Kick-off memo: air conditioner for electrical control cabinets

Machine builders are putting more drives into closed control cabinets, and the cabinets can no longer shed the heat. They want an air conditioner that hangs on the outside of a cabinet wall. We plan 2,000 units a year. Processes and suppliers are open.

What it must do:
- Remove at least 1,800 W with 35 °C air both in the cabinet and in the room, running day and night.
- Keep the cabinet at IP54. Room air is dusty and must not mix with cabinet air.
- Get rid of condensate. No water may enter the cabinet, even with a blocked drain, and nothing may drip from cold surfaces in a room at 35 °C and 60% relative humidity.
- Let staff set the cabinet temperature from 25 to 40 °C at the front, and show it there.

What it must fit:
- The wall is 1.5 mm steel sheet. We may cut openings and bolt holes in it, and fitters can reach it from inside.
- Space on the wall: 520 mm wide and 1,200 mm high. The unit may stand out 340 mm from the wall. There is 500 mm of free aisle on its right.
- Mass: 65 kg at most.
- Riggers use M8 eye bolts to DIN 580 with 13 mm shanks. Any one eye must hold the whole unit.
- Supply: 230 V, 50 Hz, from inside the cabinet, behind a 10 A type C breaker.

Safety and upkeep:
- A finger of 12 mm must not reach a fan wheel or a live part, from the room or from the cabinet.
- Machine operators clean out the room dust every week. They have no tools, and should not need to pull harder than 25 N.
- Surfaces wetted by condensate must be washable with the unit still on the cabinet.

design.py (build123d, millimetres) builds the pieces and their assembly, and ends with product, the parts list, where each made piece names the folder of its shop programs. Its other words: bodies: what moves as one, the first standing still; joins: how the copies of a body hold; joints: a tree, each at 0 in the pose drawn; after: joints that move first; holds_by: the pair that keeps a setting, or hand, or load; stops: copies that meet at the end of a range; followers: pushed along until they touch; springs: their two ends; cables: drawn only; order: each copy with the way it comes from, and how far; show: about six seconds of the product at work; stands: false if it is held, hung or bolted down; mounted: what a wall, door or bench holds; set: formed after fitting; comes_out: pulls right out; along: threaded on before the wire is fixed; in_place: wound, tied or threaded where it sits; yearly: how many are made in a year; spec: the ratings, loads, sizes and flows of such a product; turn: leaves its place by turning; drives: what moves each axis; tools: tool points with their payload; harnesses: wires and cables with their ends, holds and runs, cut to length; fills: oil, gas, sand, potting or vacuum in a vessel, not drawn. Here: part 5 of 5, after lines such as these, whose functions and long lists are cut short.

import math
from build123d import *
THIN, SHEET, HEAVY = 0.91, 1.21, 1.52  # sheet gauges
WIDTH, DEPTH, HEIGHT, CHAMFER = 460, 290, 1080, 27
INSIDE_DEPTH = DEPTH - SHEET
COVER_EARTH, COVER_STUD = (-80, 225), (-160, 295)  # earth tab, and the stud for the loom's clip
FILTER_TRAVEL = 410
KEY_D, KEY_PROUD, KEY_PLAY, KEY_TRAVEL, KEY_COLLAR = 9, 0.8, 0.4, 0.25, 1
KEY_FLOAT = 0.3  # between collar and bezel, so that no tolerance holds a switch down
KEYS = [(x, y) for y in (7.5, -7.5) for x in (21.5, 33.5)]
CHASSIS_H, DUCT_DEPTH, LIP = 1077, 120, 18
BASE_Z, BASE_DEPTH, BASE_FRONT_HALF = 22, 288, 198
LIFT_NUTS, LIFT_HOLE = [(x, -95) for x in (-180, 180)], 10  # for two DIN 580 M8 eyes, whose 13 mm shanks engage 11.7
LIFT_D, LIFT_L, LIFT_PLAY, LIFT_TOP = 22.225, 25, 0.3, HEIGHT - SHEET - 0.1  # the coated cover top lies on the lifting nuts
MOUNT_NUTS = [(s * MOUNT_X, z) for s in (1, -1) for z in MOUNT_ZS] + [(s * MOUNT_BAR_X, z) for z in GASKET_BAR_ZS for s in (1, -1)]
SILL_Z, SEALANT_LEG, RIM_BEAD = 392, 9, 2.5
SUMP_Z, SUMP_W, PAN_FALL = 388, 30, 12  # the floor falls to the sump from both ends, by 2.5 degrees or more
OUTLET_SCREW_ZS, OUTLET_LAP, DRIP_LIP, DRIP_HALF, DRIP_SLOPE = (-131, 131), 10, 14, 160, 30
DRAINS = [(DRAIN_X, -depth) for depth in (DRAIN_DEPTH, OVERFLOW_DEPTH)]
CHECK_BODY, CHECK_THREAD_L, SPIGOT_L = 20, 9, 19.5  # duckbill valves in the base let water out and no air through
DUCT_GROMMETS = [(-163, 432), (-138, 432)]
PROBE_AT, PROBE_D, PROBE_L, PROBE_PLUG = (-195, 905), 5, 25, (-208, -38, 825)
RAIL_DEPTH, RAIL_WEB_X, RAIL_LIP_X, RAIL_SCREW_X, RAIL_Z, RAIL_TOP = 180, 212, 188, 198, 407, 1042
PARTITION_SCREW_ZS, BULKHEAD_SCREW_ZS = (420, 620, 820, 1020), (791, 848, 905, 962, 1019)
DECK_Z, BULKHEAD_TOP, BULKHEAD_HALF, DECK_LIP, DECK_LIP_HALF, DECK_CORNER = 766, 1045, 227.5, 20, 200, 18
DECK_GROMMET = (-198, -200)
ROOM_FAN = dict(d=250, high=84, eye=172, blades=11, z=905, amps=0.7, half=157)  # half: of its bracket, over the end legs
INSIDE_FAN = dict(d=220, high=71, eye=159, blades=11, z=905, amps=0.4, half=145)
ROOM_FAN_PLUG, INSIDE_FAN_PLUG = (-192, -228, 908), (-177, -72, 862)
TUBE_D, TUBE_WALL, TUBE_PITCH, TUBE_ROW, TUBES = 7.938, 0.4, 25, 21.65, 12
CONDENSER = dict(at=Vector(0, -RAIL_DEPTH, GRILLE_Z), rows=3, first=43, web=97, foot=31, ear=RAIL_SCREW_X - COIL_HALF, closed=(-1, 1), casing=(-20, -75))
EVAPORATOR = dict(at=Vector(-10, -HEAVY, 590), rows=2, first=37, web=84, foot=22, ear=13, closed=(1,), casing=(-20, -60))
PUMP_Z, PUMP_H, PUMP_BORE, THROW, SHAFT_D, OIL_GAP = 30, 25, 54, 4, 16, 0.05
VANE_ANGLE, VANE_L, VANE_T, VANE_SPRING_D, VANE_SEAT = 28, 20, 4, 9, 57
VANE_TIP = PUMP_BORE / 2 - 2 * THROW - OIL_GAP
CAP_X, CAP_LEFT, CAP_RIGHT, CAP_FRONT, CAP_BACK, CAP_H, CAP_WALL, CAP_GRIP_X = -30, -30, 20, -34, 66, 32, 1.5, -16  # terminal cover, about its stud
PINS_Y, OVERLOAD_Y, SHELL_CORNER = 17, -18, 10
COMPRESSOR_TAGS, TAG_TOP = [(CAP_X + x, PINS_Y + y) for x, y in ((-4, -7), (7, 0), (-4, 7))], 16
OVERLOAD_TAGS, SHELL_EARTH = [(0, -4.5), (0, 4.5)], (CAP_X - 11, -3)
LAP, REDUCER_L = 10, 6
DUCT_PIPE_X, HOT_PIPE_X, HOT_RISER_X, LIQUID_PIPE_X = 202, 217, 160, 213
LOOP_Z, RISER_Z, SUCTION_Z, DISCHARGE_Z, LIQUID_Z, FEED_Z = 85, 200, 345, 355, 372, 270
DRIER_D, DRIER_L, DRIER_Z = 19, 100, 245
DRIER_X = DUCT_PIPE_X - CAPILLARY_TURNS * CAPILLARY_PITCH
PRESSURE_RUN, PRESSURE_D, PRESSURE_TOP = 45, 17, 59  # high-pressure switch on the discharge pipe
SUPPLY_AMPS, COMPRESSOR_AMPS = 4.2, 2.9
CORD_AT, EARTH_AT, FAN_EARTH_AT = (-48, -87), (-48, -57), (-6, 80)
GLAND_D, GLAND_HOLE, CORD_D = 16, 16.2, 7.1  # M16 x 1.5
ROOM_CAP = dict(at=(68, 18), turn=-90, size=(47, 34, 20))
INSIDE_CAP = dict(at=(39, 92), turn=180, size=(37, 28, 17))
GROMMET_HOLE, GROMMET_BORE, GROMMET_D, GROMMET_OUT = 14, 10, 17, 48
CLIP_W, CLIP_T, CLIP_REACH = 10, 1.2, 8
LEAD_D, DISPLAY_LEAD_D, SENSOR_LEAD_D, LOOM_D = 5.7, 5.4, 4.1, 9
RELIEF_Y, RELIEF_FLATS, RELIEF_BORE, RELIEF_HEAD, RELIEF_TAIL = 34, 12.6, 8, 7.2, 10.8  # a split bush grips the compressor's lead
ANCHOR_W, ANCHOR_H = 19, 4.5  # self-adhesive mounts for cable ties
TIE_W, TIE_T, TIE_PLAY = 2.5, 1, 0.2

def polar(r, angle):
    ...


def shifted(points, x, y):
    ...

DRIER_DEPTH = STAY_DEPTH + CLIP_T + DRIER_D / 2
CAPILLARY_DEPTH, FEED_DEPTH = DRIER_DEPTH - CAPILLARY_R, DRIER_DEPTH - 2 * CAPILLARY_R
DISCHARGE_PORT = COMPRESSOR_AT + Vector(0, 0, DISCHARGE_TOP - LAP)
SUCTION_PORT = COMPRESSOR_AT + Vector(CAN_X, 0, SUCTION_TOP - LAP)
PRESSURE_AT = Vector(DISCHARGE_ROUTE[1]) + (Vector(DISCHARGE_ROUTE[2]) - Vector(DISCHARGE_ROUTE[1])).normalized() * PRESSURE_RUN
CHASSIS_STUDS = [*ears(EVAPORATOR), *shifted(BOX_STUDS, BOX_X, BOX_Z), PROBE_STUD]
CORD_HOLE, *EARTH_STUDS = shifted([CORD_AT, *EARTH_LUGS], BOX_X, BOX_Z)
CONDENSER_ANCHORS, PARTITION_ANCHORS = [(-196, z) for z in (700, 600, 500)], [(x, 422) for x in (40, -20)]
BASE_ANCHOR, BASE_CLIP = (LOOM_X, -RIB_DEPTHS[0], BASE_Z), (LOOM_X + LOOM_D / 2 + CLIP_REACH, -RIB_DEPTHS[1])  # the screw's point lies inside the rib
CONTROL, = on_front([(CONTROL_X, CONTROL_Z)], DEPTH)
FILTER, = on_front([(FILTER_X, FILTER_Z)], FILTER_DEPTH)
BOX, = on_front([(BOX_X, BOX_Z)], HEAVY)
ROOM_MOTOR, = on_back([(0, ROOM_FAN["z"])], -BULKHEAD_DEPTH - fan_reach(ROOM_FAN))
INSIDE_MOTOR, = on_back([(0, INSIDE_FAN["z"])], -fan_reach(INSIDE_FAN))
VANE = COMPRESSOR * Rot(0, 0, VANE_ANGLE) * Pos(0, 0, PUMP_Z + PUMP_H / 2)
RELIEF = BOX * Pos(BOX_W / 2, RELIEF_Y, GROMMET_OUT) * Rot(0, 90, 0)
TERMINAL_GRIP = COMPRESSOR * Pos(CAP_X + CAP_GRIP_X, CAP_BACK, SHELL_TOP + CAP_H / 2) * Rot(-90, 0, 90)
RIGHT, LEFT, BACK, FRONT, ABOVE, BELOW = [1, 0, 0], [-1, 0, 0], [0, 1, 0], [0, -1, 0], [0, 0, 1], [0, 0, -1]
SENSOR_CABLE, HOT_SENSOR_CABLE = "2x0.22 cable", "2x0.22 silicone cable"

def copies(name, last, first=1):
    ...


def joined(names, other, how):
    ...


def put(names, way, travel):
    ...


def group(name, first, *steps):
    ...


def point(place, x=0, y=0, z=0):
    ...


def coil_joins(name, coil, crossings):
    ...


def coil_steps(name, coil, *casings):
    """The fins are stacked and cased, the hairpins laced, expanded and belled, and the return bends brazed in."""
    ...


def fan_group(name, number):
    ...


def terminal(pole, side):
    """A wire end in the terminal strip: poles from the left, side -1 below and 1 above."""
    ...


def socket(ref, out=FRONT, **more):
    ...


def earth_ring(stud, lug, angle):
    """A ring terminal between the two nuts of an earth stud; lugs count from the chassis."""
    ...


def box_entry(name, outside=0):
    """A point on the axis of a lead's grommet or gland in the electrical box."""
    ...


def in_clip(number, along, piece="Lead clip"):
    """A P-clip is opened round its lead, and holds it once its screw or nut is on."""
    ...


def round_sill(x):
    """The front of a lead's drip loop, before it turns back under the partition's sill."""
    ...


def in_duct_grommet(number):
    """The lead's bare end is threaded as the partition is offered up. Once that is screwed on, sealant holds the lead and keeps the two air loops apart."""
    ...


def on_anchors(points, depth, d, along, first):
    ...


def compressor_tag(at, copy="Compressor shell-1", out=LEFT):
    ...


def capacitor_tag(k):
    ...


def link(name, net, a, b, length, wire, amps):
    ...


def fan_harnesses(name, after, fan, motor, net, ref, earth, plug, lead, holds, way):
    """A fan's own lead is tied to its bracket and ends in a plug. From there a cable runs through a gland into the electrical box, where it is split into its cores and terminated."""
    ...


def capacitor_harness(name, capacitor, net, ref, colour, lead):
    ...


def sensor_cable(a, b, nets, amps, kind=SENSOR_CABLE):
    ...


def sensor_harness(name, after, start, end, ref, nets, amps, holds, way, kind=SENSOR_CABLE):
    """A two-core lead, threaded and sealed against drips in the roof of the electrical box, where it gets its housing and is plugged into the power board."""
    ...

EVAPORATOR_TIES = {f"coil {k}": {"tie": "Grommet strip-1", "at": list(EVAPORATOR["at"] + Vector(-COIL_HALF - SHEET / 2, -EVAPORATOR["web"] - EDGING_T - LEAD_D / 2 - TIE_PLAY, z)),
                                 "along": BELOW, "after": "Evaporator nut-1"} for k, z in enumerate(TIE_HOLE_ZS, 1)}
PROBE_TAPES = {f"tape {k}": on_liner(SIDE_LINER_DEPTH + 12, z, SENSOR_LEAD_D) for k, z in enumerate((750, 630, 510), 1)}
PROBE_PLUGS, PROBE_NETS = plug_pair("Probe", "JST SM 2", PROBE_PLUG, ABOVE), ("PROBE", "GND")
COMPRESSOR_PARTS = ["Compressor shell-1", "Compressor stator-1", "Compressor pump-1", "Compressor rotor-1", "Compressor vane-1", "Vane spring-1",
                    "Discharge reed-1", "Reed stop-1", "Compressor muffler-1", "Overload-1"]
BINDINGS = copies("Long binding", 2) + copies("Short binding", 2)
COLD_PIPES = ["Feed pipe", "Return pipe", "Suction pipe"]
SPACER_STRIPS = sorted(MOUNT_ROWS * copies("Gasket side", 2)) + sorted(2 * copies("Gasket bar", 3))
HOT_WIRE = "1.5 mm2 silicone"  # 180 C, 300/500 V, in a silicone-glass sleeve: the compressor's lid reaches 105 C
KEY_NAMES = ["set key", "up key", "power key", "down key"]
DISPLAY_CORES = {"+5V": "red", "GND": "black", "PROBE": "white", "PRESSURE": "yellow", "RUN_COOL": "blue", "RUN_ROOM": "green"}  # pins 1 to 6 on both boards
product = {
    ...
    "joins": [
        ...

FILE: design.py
        *joined(copies("Roof sealant", 4), "Duct roof-1", "glue"),
        *joined(copies("Tie anchor", 3), "Condenser left sheet-1", "glue"),
        *joined(copies("Tie anchor", 5, 4), "Partition-1", "glue"),
        ["Tie anchor-6", "Base-1", "glue"],
        ["Grommet strip-1", "Evaporator left sheet-1", "glue"],
        ["Filter pad-1", "Upper filter track-1", "glue"],
        *joined(copies("Gasket side", 2) + copies("Gasket bar", 3) + copies("Side liner", 2), "Chassis-1", "glue"),
        ["Pan liner-1", "Drain pan-1", "glue"],
        *joined(copies("Drain hose sleeve", 2), "Pan liner-1", "glue"),
        ["Coil seal-1", "Pan baffle-1", "glue"],
        ["Duct seal-1", "Pan front-1", "glue"],
        ["Duct seal-2", "Duct roof-1", "glue"],
        *joined(["Partition liner-1", "Pipe putty-1"], "Partition-1", "glue"),
        ["Deck seal-1", "Bulkhead-1", "glue"],
        ["Floor seal-1", "Condenser floor-1", "glue"],
        ["Cap seal-1", "Condenser cap-1", "glue"],
        *[[f"{side} corner seal-1", f"{side} rail-1", "glue"] for side in ("Left", "Right")],
        *joined(["Warning label-1", "Notice label-1"], "Cover-1", "glue"),
        ["Lens-1", "Bezel-1", "glue"],
        *[[f"{pipe} sleeve-1", f"{pipe}-1", "glue"] for pipe in COLD_PIPES],
        *[[f"{line} neck sleeve-1", f"{line} {other}-1", "glue"] for line in ("Feed", "Return") for other in ("pipe", "pipe sleeve")],  # slits and butts are glued vapour-tight
        *joined(["Compressor shell-1", "Suction pipe sleeve-1"], "Accumulator wrap-1", "glue"),
        *joined(["Capillary-1", "Feed pipe sleeve-1"], "Capillary wrap-1", "glue"),
        *coil_joins("Condenser", CONDENSER, (0, TUBES - 1)),
        *coil_joins("Evaporator", EVAPORATOR, (TUBES - 1,)),
        *joined(["Compressor shell-1", "Switch saddle-1", "Hot gas pipe-1"], "Discharge pipe-1", "solder"),
        *joined(["Coil elbow-1", "Service valve-1"], "Hot gas pipe-1", "solder"),
        ["Coil elbow-1", "Condenser hairpin-6", "solder"],
        *joined(["Condenser hairpin-13", "Liquid pipe-1"], "Liquid reducer-1", "solder"),
        *joined(["Liquid pipe-1", "Capillary-1"], "Drier-1", "solder"),
        *joined(["Capillary-1", "Feed reducer-1"], "Feed pipe-1", "solder"),
        ["Feed reducer-1", "Evaporator hairpin-1", "solder"],
        ["Coil elbow-2", "Evaporator hairpin-7", "solder"],
        *joined(["Coil elbow-2", "Service valve-2"], "Return pipe-1", "solder"),
        *joined(["Return pipe-1", "Compressor shell-1"], "Suction pipe-1", "solder"),
        # spacers, clips, filter and switches
        *[[f"Gasket spacer-{k}", strip, "press"] for k, strip in enumerate(SPACER_STRIPS, 1)],
        ["Pipe clip-1", "Hot gas pipe-1", "clamp"],
        ["Return clip-1", "Return neck sleeve-1", "clamp"],
        ["Hot gas damper-1", "Hot gas pipe-1", "press"],
        ["Return damper-1", "Return pipe sleeve-1", "press"],
        ["Valve boot-1", "Service valve-2", "press"],
        ["Drier clip-1", "Drier-1", "clamp"],
        ["Strain relief-1", "Electrical box-1", "snap"],
        ["Terminal grip-1", "Terminal cover-1", "snap"],
        ["Probe clip-1", "Temperature probe-1", "clamp"],
        *[[f"Drain hose-{k}", f"Drain {end}-{k}", "press"] for k in (1, 2) for end in ("stub", "valve")],
        *[[f"Drain hose sleeve-{k}", f"Drain hose-{k}", "press"] for k in (1, 2)],
        *joined(copies("Hose clip", 2), "Drain hose-1", "clamp"),
        *joined(copies("Hose clip", 4, 3), "Drain hose-2", "clamp"),
        ["Capillary tie-1", "Capillary-1", "tie"],
        ["Capillary tie-1", "Pipe stay-1", "snap"],
        *joined(BINDINGS, "Filter mesh-1", "sew"),  # the four hems shut the wire in
        ["Filter tab-1", "Short binding-1", "sew"],
        *joined([*copies("Key switch", 4), "Digits-1"], "Display board-1", "solder"),
    ],
    "joints": [
        {"name": "room fan", "type": "hinge", "on": "frame", "moves": "room wheel", "at": point(ROOM_MOTOR, z=30), "axis": BACK},
        {"name": "inside fan", "type": "hinge", "on": "frame", "moves": "inside wheel", "at": point(INSIDE_MOTOR, z=30), "axis": BACK},
        {"name": "compressor", "type": "hinge", "on": "frame", "moves": "rotor", "at": point(VANE), "axis": ABOVE},
        {"name": "vane", "type": "slide", "on": "frame", "moves": "vane", "at": point(VANE, PUMP_BORE / 2), "axis": [*polar(1, VANE_ANGLE), 0], "range": [0, 2 * THROW]},
        {"name": "filter", "type": "slide", "on": "frame", "moves": "filter", "at": point(FILTER), "axis": RIGHT, "range": [0, FILTER_TRAVEL], "comes_out": True,
         "holds_by": ["Filter pad-1", "Long binding-2"]},
        # Below 0 the key alone floats
        *[{"name": name, "type": "slide", "on": "frame", "moves": name, "at": point(CONTROL, *at), "axis": BACK, "range": [-KEY_FLOAT, KEY_TRAVEL]} for name, at in zip(KEY_NAMES, KEYS)],
    ],
    "stops": [
        {"joint": "filter", "at": 0, "between": ["Filter frame-1", "Lower filter track-1"]},
        *[{"joint": name, "at": -KEY_FLOAT, "between": [f"Key-{k}", "Bezel-1"]} for k, name in enumerate(KEY_NAMES, 1)],
        *[{"joint": name, "at": KEY_TRAVEL, "between": [f"Key switch button-{k}", f"Key switch-{k}"]} for k, name in enumerate(KEY_NAMES, 1)],
    ],
    "followers": [{"joint": "vane", "between": ["Compressor vane-1", "Compressor rotor-1"], "toward": -1}],
    "springs": [{"copy": "Vane spring-1", "from": ["vane", point(VANE, VANE_TIP + VANE_L)], "to": ["frame", point(VANE, VANE_SEAT)]}],
    "drives": [
        {"joint": "room fan", "by": ["Room fan motor-1", "Room fan wheel-1"], "rated": 0.35, "peak": 0.5, "speed": 2500 * 6, "brake": False},
        {"joint": "inside fan", "by": ["Inside fan motor-1", "Inside fan wheel-1"], "rated": 0.18, "peak": 0.26, "speed": 2600 * 6, "brake": False},
        {"joint": "compressor", "by": ["Compressor stator-1", "Compressor rotor-1"], "rated": 1.7, "peak": 4, "speed": 2850 * 6, "brake": False},
    ],

    # Supply: 230 V 50 Hz, 4.2 A from the cabinet by a 3 x 1.5 cord to the terminal strip (1 PE, 2 N, 3 L), and on to J1 of the power board and its main fuse, T10A.
    # A stalled compressor and both fans draw 18.5 A, 1.85 times the fuse's rating, so the self-resetting overload opens first.
    # Compressor, 2.9 A: relay K1, J2, overload, common; run to N, start to N by 25 uF.
    # Behind a second fuse, T2A: room fan, 0.7 A, by relay K2 and J3, with 4 uF on J5; inside fan, 0.4 A, always on, by J4, with 2 uF on J6.
    # Control: isolated 12 V, 0.25 A for the relays; the pressure switch on J8 breaks K1's coil. 5 V feeds the return-air probe on J7 and the display board on J9.
    # The thermostat's program (set point 20 to 45 C, 3 K differential, 3 min before a restart) is no part of this design
    # Earth: stud 1 takes the supply, the compressor and the cover, stud 2 both fans.
    "harnesses": [
        {"name": "Mains cord", "after": "Box nut-1",
         "ends": {"supply": {"by": "open", "at": [CORD_HOLE[0], 120, CORD_HOLE[1] - 50], "out": [0, -0.6, 0.8]}, "pe": terminal(1, -1), "n": terminal(2, -1), "l": terminal(3, -1),
                  "jacket": {"by": "strip", "at": point(BOX, CORD_AT[0] + 18, CORD_AT[1] - 3, 44), "along": [0.8, -0.5, -0.2]}},
         "holds": {"gland": {"by": "Cord gland-1", "at": point(BOX, *CORD_AT, -10), "along": FRONT}},
         "runs": [["supply", 135, "gland", 62, "jacket"], ["jacket", 75, "pe"], ["jacket", 58, "n"], ["jacket", 65, "l"]],
         "cables": [{"kind": "3x1.5 cable", "d": CORD_D, "from": "supply", "to": "jacket", "cores": [["L", "1", "1", "brown", SUPPLY_AMPS], ["N", "2", "2", "blue", SUPPLY_AMPS], ["PE", "3", "3", "green-yellow", 0]]}],
         "wires": [["L", "jacket.1", "l.1", "1.5 mm2 brown", SUPPLY_AMPS], ["N", "jacket.2", "n.1", "1.5 mm2 blue", SUPPLY_AMPS], ["PE", "jacket.3", "pe.1", "1.5 mm2 green-yellow"]]},
        {"name": "Board supply", "after": "Box nut-1", "ends": {"n": terminal(2, 1), "l": terminal(3, 1), "board": socket("J1", BELOW)},
         "runs": [["n", 28, "board"], ["l", 25, "board"]],
         "wires": [["N", "n.1", "board.1", "1.5 mm2 blue", SUPPLY_AMPS], ["L", "l.1", "board.2", "1.5 mm2 brown", SUPPLY_AMPS]]},
        link("Earth link", "PE", terminal(1, 1), earth_ring(1, 0, 0), 39, "1.5 mm2 green-yellow", 0),
        {"name": "Compressor", "after": "Box nut-1",
         "ends": {"board": socket("J2", BELOW), "pe": earth_ring(1, 2, 180), "cap n": capacitor_tag(0), "cap run": capacitor_tag(1), "cap start": capacitor_tag(2),
                  "run": compressor_tag(COMPRESSOR_TAGS[0], out=[-0.8, 0.6, 0]), "start": compressor_tag(COMPRESSOR_TAGS[2], out=[-0.6, 0.8, 0]), "shell": compressor_tag(SHELL_EARTH, out=[-0.8, 0.6, 0]),
                  "overload": compressor_tag(shifted(OVERLOAD_TAGS, CAP_X, OVERLOAD_Y)[0], "Overload-1")},
         "holds": {"fork": {"at": point(BOX, -15, -30, GROMMET_OUT), "along": [0.6, 0, 0.8]},
                   "branch": {"at": point(BOX, 28, RELIEF_Y - 12, GROMMET_OUT), "along": [0.8, 0, 0.6]},
                   "box": {"at": point(RELIEF, z=-RELIEF_TAIL - 8), "along": RIGHT},
                   "relief": {"by": "Strain relief-1", "at": point(RELIEF), "along": RIGHT, "after": "Strain relief-1"},
                   "grip": {"by": "Terminal grip-1", "at": point(TERMINAL_GRIP), "along": FRONT, "after": "Terminal grip-1"},
                   "cap": {"at": point(TERMINAL_GRIP, z=-RELIEF_TAIL - 4), "along": FRONT}},
         "runs": [["board", 42, "fork"], ["pe", 85, "fork"], {"via": ["fork", 70, "branch"], "cover": "ties"}, ["branch", 40, "cap n"], ["branch", 48, "box"], ["cap run", 46, "box"], ["cap start", 39, "box"],
                  {"via": ["box", 19, "relief", 125, "grip", 15, "cap"], "cover": "sleeve"},
                  ["cap", 43, "run"], ["cap", 27, "start"], ["cap", 56, "shell"], ["cap", 88, "overload"]],
         "wires": [["COOL", "board.1", "overload.1", f"{HOT_WIRE} brown", COMPRESSOR_AMPS], ["N", "board.2", "cap n.1", f"{HOT_WIRE} blue", COMPRESSOR_AMPS], ["N", "cap run.1", "run.1", f"{HOT_WIRE} blue", 2.4],
                   ["START", "cap start.1", "start.1", f"{HOT_WIRE} red", 1.8], ["PE", "pe.1", "shell.1", f"{HOT_WIRE} green-yellow"]]},
        link("Overload link", "COMMON", compressor_tag(shifted(OVERLOAD_TAGS, CAP_X, OVERLOAD_Y)[1], "Overload-1", [0.7, 0.7, 0]), compressor_tag(COMPRESSOR_TAGS[1], out=FRONT), 26, f"{HOT_WIRE} black", COMPRESSOR_AMPS),
        *fan_harnesses("Room fan", "Box nut-1", ROOM_FAN, ROOM_MOTOR, "ROOM", "J3", earth_ring(2, 0, 180), (ROOM_FAN_PLUG, FRONT), 99,
                       {"bulkhead": in_clip(3, BELOW), "deck": {"by": "glue", "on": "Deck grommet-1", "at": [*DECK_GROMMET, DECK_Z + HEAVY + 2], "along": BELOW},
                        **on_anchors(CONDENSER_ANCHORS, RAIL_DEPTH + SHEET, LEAD_D, BELOW, 1), "rail": in_clip(2, BELOW), "lip": in_clip(1, BELOW)},
                       [72, "bulkhead", 95, "deck", 73, "anchor 1", 101, "anchor 2", 101, "anchor 3", 95, "rail", 100, "lip", 140]),
        *fan_harnesses("Inside fan", "Evaporator nut-1", INSIDE_FAN, INSIDE_MOTOR, "FAN", "J4", earth_ring(2, 1, 0), (INSIDE_FAN_PLUG, ABOVE), 88,
                       {**EVAPORATOR_TIES, "duct": in_duct_grommet(2), "sill": in_clip(4, BACK)},
                       [140, [-205, -95, 800], "coil 1", 124, "coil 2", 124, "coil 3",  # the first loop lets the fan come out far enough to be unplugged
                        110, [DUCT_GROMMETS[1][0], 10 - DUCT_DEPTH, DUCT_GROMMETS[1][1]], "duct", 115, round_sill(DUCT_GROMMETS[1][0]), "sill", 140]),
        capacitor_harness("Room fan", ROOM_CAP, "ROOM", "J5", "red", 130),
        capacitor_harness("Inside fan", INSIDE_CAP, "FAN", "J6", "white", 110),
        {"name": "Probe lead", "after": "Probe nut-1",
         "ends": {"sensor": {"on": "Temperature probe-1", "by": "lead", "at": [PROBE_AT[0], -HEAVY - CLIP_T - PROBE_D / 2, PROBE_AT[1] - PROBE_L / 2], "out": BELOW}, "plug": PROBE_PLUGS[0]},
         "runs": [["sensor", 72, "plug"]], "cables": [sensor_cable("sensor", "plug", PROBE_NETS, 0.001)]},
        sensor_harness("Probe", "Probe nut-1", "plug", PROBE_PLUGS[1], "J7", PROBE_NETS, 0.001,
                       {**PROBE_TAPES, "duct": in_duct_grommet(1), "sill": in_clip(1, BACK, "Sensor lead clip")},
                       [88, "tape 1", 121, "tape 2", 121, "tape 3", 120, [DUCT_GROMMETS[0][0], 10 - DUCT_DEPTH, DUCT_GROMMETS[0][1]], "duct", 100, round_sill(DUCT_GROMMETS[0][0]), "sill", 138]),
        sensor_harness("Pressure switch", "Box nut-1", "sensor", {"on": "Pressure switch-1", "by": "lead", "at": point(Pos(PRESSURE_AT), z=PRESSURE_TOP), "out": ABOVE}, "J8", ("+12V", "SAFE"), 0.05,
                       {**on_anchors(PARTITION_ANCHORS, DUCT_DEPTH + THIN, SENSOR_LEAD_D, LEFT, 4), "sill": in_clip(2, BACK, "Sensor lead clip")},
                       [95, "anchor 4", 62, "anchor 5", 110, "sill", 150], HOT_SENSOR_CABLE),
        # The display's lead and the cover's earth form one loom, clipped to base and cover. It lets the cover come clear of the unit and stand on a floor 0.6 m lower.
        {"name": "Cover loom", "after": "Box nut-1",
         "ends": {"board": socket("J9", fitted_in_place=True), "display": {"board": "Display board-1", "ref": "J1", "out": BACK}, "pe": earth_ring(1, 1, -45),
                  "cover": {"on": "Cover earth tab-1", "by": "spade 6.3", "at": [COVER_EARTH[0], TAG_TOP / 2 - INSIDE_DEPTH, COVER_EARTH[1]], "out": BACK}},
         "holds": {"anchor": {"tie": "Tie anchor-6", "at": point(Pos(BASE_ANCHOR), z=ANCHOR_H + LOOM_D / 2 + TIE_PLAY), "along": FRONT},
                   "base": in_clip(1, FRONT, "Loom clip"), "clip": in_clip(2, BELOW, "Loom clip")},
         "runs": [["board", 210, box_entry("Display", -10), box_entry("Display", 10), "anchor"], ["pe", 175, box_entry("Cover earth", -10), box_entry("Cover earth", 10), "anchor"],
                  {"via": ["anchor", 77, "base", 600, [-165, -240, 80], [-195, -160, 230], [-175, -225, 370], "clip"], "cover": "sleeve"},
                  ["clip", 145, "display"], ["clip", 125, "cover"]],
         "cables": [{"kind": "6x0.22 cable", "d": DISPLAY_LEAD_D, "from": "board", "to": "display",
                     "cores": [[net, str(k), str(k), colour, 0.06] for k, (net, colour) in enumerate(DISPLAY_CORES.items(), 1)]}],
         "wires": [["PE", "pe.1", "cover.1", "1.5 mm2 green-yellow"]]},
    ],
    "order": [
        # the welded chassis
        {"put": ["Chassis-1"]},
        *[group(f"lifting point {k}", f"Lifting doubler-{k}", put(f"Lifting nut-{k}", BELOW, 10)) for k in (1, 2)],  # then zinc-plated
        group("roof", "Duct roof-1", put("@lifting point 1", BELOW, 30), put("@lifting point 2", BELOW, 30)),
        put("@roof", ABOVE, 30),
        group("base", "Base-1", put(copies("Mount stud", 3), BELOW, 50), put(copies("Base rib", 2), BELOW, 30)),
        put("@base", BELOW, 70),
        group("pan", "Drain pan-1", put(copies("Drain stub", 2), BELOW, 20), put("Pan baffle-1", ABOVE, 30), put("Pan front-1", FRONT, 10), put("Pan back-1", BACK, 10),
              put("Pan liner-1", BELOW, 60)),
        {"put": ["@pan"], "turn": {"at": [0, 0, SILL_Z + 3], "axis": BACK, "angle": 35}, "path": [[0, -130, 0]]},  # it passes the lips aslant, and is swung level
        put(copies("Pan screw", 2), FRONT, 15),
        put(copies("Pan spacer", 2), BELOW, 20),
        put(copies("Pan screw", 4, 3), BACK, 15),
        put(copies("Cover nut", 4), RIGHT, 20),
        put(copies("Cover nut", 8, 5), LEFT, 20),
        put(copies("Mounting nut", len(MOUNT_NUTS)) + copies("Chassis stud", len(CHASSIS_STUDS)) + copies("Earth stud", 2), BACK, 30),
        {"put": ["Pan sealant-1", *copies("Roof sealant", 4)], "in_place": "poured"},  # sealant is laid from a gun
        # the cabinet air loop
        {"put": ["Side liner-1"], "path": [[25, 0, 0], [0, -100, 0]]},
        {"put": ["Side liner-2"], "path": [[-25, 0, 0], [0, -100, 0]]},
        put(["Coil seal-1", *copies("Duct seal", 2)], FRONT, 130),
        *[step for k in (1, 2) for step in (put(f"Drain valve-{k}", BELOW, 65), put(f"Drain valve nut-{k}", ABOVE, 45))],
        {"put": copies("Drain hose", 2), "in_place": "threaded"},  # each hose is bowed to go onto its two spigots
        {"put": copies("Hose clip", 4), "in_place": "opened"},
        {"put": copies("Drain hose sleeve", 2), "in_place": "opened"},  # before the compressor stands in front of them
        group("probe", "Probe clip-1", put("Temperature probe-1", ABOVE, 25)),
        put("@probe", FRONT, 130),
        put("Probe nut-1", FRONT, 20),
        group("return line", "Return pipe-1", put("Coil elbow-2", BACK, 15), put("Service valve-2", FRONT, 10)),  # valves are brazed with their cores out
        group("evaporator", "Evaporator left sheet-1", *coil_steps("Evaporator", EVAPORATOR, "Evaporator cap-1"), put("Feed reducer-1", RIGHT, 40), put("@return line", RIGHT, 40),
              put("Feed pipe-1", RIGHT, 40), put("Grommet strip-1", FRONT, 10)),
        put("@evaporator", FRONT, 300),
        put(copies("Evaporator nut", 4), FRONT, 130),
        # the probe's cable is taped in and the inside fan's tied on while the duct is open; their tails hang on the left, away from the torch, until the box is there
        group("partition", "Partition-1", put("Partition liner-1", BACK, 10), put(copies("Duct grommet", 2), FRONT, 10)),
        put("@partition", FRONT, 200),
        put(["Left rail-1", "Right rail-1"], FRONT, 100),
        put(copies("Partition screw", 8), FRONT, 70),
        {"put": copies("Seam sealant", 2), "in_place": "poured"},
        {"put": ["Pipe putty-1"], "in_place": "wound"},
        *[{"put": [f"{line} neck sleeve-1"], "in_place": "opened"} for line in ("Return", "Feed")],  # before the condenser hides them
        *[{"put": [f"{side} corner seal-1"], "path": [[inward, 0, 0], [0, -80, 0]]} for side, inward in (("Left", 40), ("Right", -40))],
        put("Return stay-1", RIGHT, 25),
        put("Stay screw-3", FRONT, 70),
        {"put": ["Return clip-1"], "in_place": "opened"},
        put("Pipe clip screw-2", FRONT, 70),
        # the refrigerant circuit; a heat shield guards clips and foam from the torch
        group("compressor", COMPRESSOR_PARTS, put(copies("Compressor mount", 3), BELOW, 15), put(copies("Mount sleeve", 3), BELOW, 35)),
        {"put": ["@compressor"], "path": [[0, 0, 41], [0, -250, 0]]},
        *[{"put": [f"Mount {part}-{k}"], "path": [[0, 0, 15], [aside, 0, 0], [0, -220, 0]]} for k, aside in enumerate((80, -10, 10), 1) for part in ("washer", "nut")],
        {"put": ["Suction pipe-1"], "path": [[0, 0, 12], [24, 0, 0], [0, -220, 0]]},
        group("hot gas line", "Hot gas pipe-1", put("Coil elbow-1", ABOVE, 15), put("Service valve-1", FRONT, 10)),
        group("condenser", "Condenser left sheet-1", *coil_steps("Condenser", CONDENSER, "Condenser floor-1", "Condenser cap-1"), put("Liquid reducer-1", RIGHT, 15), put("Liquid pipe-1", RIGHT, 40),
              put("@hot gas line", RIGHT, 40), put("Drier-1", BELOW, 15), put("Pipe stay-1", RIGHT, 60), put(copies("Stay screw", 2), RIGHT, 60),
              {"put": ["Pipe clip-1"], "in_place": "opened"}, put("Pipe clip screw-1", FRONT, 70), put("Floor seal-1", BACK, 15), put("Cap seal-1", FRONT, 110)),
        put("@condenser", FRONT, 170),
        put(copies("Condenser screw", 4), FRONT, 110),
        group("discharge", "Discharge pipe-1", put("Switch saddle-1", ABOVE, 10)),
        put("@discharge", ABOVE, 15),
        {"put": ["Capillary-1"], "path": [[0, 0, -12], [0, 12, 0], [60, 0, 0]]},
        put("Pressure switch-1", ABOVE, 15),  # screwed on once the last braze is cold, with a second spanner on its saddle
        # here the circuit is leak-tested, evacuated and charged by its service valves
        {"put": ["Capillary tie-1"], "in_place": "tied"},
        {"put": ["Drier clip-1"], "in_place": "opened"},
        put("Pipe clip screw-3", FRONT, 70),
        *[{"put": [f"{pipe} sleeve-1"], "in_place": "opened"} for pipe in COLD_PIPES],
        {"put": ["Accumulator wrap-1", "Capillary wrap-1"], "in_place": "wound"},
        put("Valve boot-1", FRONT, 45),
        {"put": ["Hot gas damper-1"], "path": [[0, 0, 35], [0, -90, 0]]},
        {"put": ["Return damper-1"], "path": [[-42, 0, 0], [0, -14, 192], [-210, 0, 0], [0, -220, 0]]},  # over the compressor, from the bay that the electrical box will fill
        # the room fan
        group("bulkhead", "Bulkhead-1", put(copies("Bulkhead stud", 12), BACK, 20), put("Room inlet ring-1", FRONT, 110), put(copies("Room fan nut", 4), FRONT, 25),
              put("Deck grommet-1", ABOVE, 10), put("Deck seal-1", FRONT, 10)),
        put("@bulkhead", FRONT, 170),
        put(copies("Bulkhead screw", 2 * len(BULKHEAD_SCREW_ZS)), FRONT, 20),
        fan_group("Room fan", 1),
        put("@room fan", FRONT, 120),
        put(copies("Room fan nut", 12, 5), FRONT, 120),
        # the electrics
        {"put": copies("Tie anchor", 3), "path": [[0, -10, 0], [-50, 0, 0]]},
        {"put": copies("Tie anchor", 5, 4), "path": [[0, -60, 0], [0, 0, -30], [0, -120, 0]]},
        {"put": ["Tie anchor-6"], "path": [[0, 0, 20], [0, -210, 0]]},
        put("Cord gland-1", BACK, 15),
        put(["Gland nut-1", *copies("Earth nut", 2)], FRONT, 25),
        group("box", "Electrical box-1", put(copies("Standoff", 8) + copies("Capacitor stud", 2), BACK, 20),
              put(copies("Fan gland", 2), ABOVE, 15), put(copies("Fan gland nut", 2), BELOW, 15), put(copies("Box grommet", 2), ABOVE, 10), put(copies("Box grommet", 4, 3), BELOW, 10),
              put(["Power board-1", "Terminal strip-1", "Room fan capacitor-1", "Inside fan capacitor-1"], FRONT, 80),
              put(copies("Power board screw", 6) + copies("Terminal strip screw", 2) + copies("Capacitor nut", 2), FRONT, 80),
              {"put": ["Run capacitor-1"], "path": [[0, 0, 12], [0, -70, 0]]}, put("Run capacitor nut-1", BELOW, 20)),
        put("@box", FRONT, 300),
        put(copies("Box nut", 4), FRONT, 80),
        put("Terminal cover-1", ABOVE, 42),
        put("Terminal cover nut-1", ABOVE, 15),
        {"put": [*copies("Lead clip", 4), *copies("Sensor lead clip", 2), "Loom clip-1"], "in_place": "opened"},  # round the leads, which lie there by now
        put(copies("Lead clip screw", 6, 4), BELOW, 20),
        put(copies("Lead clip screw", 3), FRONT, 20),
        put("Lead clip screw-7", ABOVE, 20),
        {"put": ["Strain relief-1", "Terminal grip-1"], "in_place": "opened"},
        put(copies("Earth washer", 2), FRONT, 80),
        put(copies("Earth lock nut", 2), FRONT, 80),
        put("Box lid-1", FRONT, 240),
        put(copies("Lid screw", 4), FRONT, 20),
        # the inside fan
        fan_group("Inside fan", 2),
        group("fan plate", "Inside fan plate-1", put(copies("Fan plate stud", 8), BACK, 20), put("Finger guard-1", BACK, 20), put(copies("Guard screw", 4), BACK, 20),
              put("Inside inlet ring-1", FRONT, 20), put(copies("Inside fan nut", 4), FRONT, 30), put("@inside fan", FRONT, 30), put(copies("Inside fan nut", 12, 5), FRONT, 100)),
        put("@fan plate", BACK, 100),
        put(copies("Fan plate screw", 4), BACK, 20),
        put("Outlet grille-1", [0, *polar(1, DRIP_SLOPE)], 20),
        put(copies("Outlet screw", 4), BACK, 20),
        # cover, controller, filter and gasket
        group("display", "Display board-1", put(copies("Key switch", 4) + copies("Key switch button", 4), FRONT, 10), put("Digits-1", FRONT, 10)),
        group("controller", "Bezel-1", put("Lens-1", FRONT, 10), put(copies("Key", 4), BACK, 15), put("@display", BACK, 15), put(copies("Display screw", 2), BACK, 15)),
        group("cover", "Cover-1", put(["Lower filter track-1", "Upper filter track-1", "Cover earth tab-1", "Cover stud-1"], BACK, 300), put("Cover top-1", ABOVE, 10),  # then powder-coated
              put("Filter pad-1", BELOW, 20), put("@controller", FRONT, 20), put("Controller case-1", BACK, 20), put(copies("Case screw", 2), BACK, 25),
              put("Loom clip-2", BACK, 15), put("Loom nut-1", BACK, 15)),  # with the loom in the clip, and the cover standing before the unit
        put("@cover", FRONT, 300),
        put(copies("Cover screw", 4) + ["Warning label-1", "Notice label-1"], RIGHT, 25),
        put(copies("Cover screw", 8, 5), LEFT, 25),
        group("filter", ["Filter frame-1", "Filter mesh-1"], {"put": BINDINGS, "in_place": "wound"}, put("Filter tab-1", FRONT, 10)),
        put("@filter", RIGHT, 430),
        put(copies("Gasket side", 2), BACK, 15),
        put(copies("Gasket bar", 3), BACK, 15),
        put(copies("Gasket spacer", len(MOUNT_NUTS)), BACK, 15),
    ],
    "show": [
        {"move": {"inside fan": 180, "power key": KEY_TRAVEL}, "seconds": 0.5, "steady": True},
        {"move": {"inside fan": 360, "power key": 0}, "light": True, "seconds": 0.5, "steady": True},
        {"move": {"inside fan": 1080, "room fan": 720, "compressor": -720}, "seconds": 2, "steady": True},
        {"move": {"inside fan": 1620, "room fan": 1260, "compressor": -1260, "filter": 320}, "seconds": 1.5, "steady": True},
        {"move": {"inside fan": 2160, "room fan": 1800, "compressor": -1800, "filter": 0}, "seconds": 1.5, "steady": True},
    ],
    "fills": [{"in": "Compressor shell-1", "of": "ester oil", "litres": 0.28}],  # and 410 g of R134a: condenser 225, shell and oil 125, evaporator 30, drier and pipes 30
    "stands": False,
    "mounted": ["Chassis-1"],  # the cabinet's bolts hold it by its mounting nuts
    "spec": {
        "size": [WIDTH, None, HEIGHT],
        "grams": 55000,
        "volts": 230, "hz": 50, "amps": SUPPLY_AMPS, "watts": 870, "ka": 1.5, "bil_kv": 2.5, "cooling": "AF",
        "ip": "IP20",  # of the room side; the cabinet's own loop is sealed for IP54
        "swap": {"pull": RIGHT, "grip": "Filter tab-1", "live": True, "tools": False},
        "loads": [{"on": "Lifting nut-1", "newtons": 560, "way": ABOVE, "at": [*LIFT_NUTS[0], LIFT_TOP]}],  # the whole weight on one eye
        "flows": [
            {"of": "R134a", "bar": 24, "in": point(Pos(DISCHARGE_PORT), z=LAP), "out": [DRIER_X, -DRIER_DEPTH, DRIER_Z + DRIER_L / 2], "bore": 4.5},
            {"of": "R134a", "bar": 24, "in": [DRIER_X, -DRIER_DEPTH, DRIER_Z + DRIER_L / 2], "out": [DUCT_PIPE_X, -FEED_DEPTH, FEED_Z + 2 * LAP], "bore": 1.5},
            {"of": "R134a", "bar": 14, "in": [DUCT_PIPE_X, -FEED_DEPTH, FEED_Z + 2 * LAP], "out": point(Pos(SUCTION_PORT), z=LAP), "bore": 3},
            *[{"of": "water", "bar": 0, "in": [*at, SUMP_Z - 2], "out": [*at, BASE_Z - SPIGOT_L], "bore": 10} for at in DRAINS],
        ],
        "mates": [["Chassis-1", "gland hole M16", [CORD_HOLE[0], 0, CORD_HOLE[1]], BACK]],
    },
}
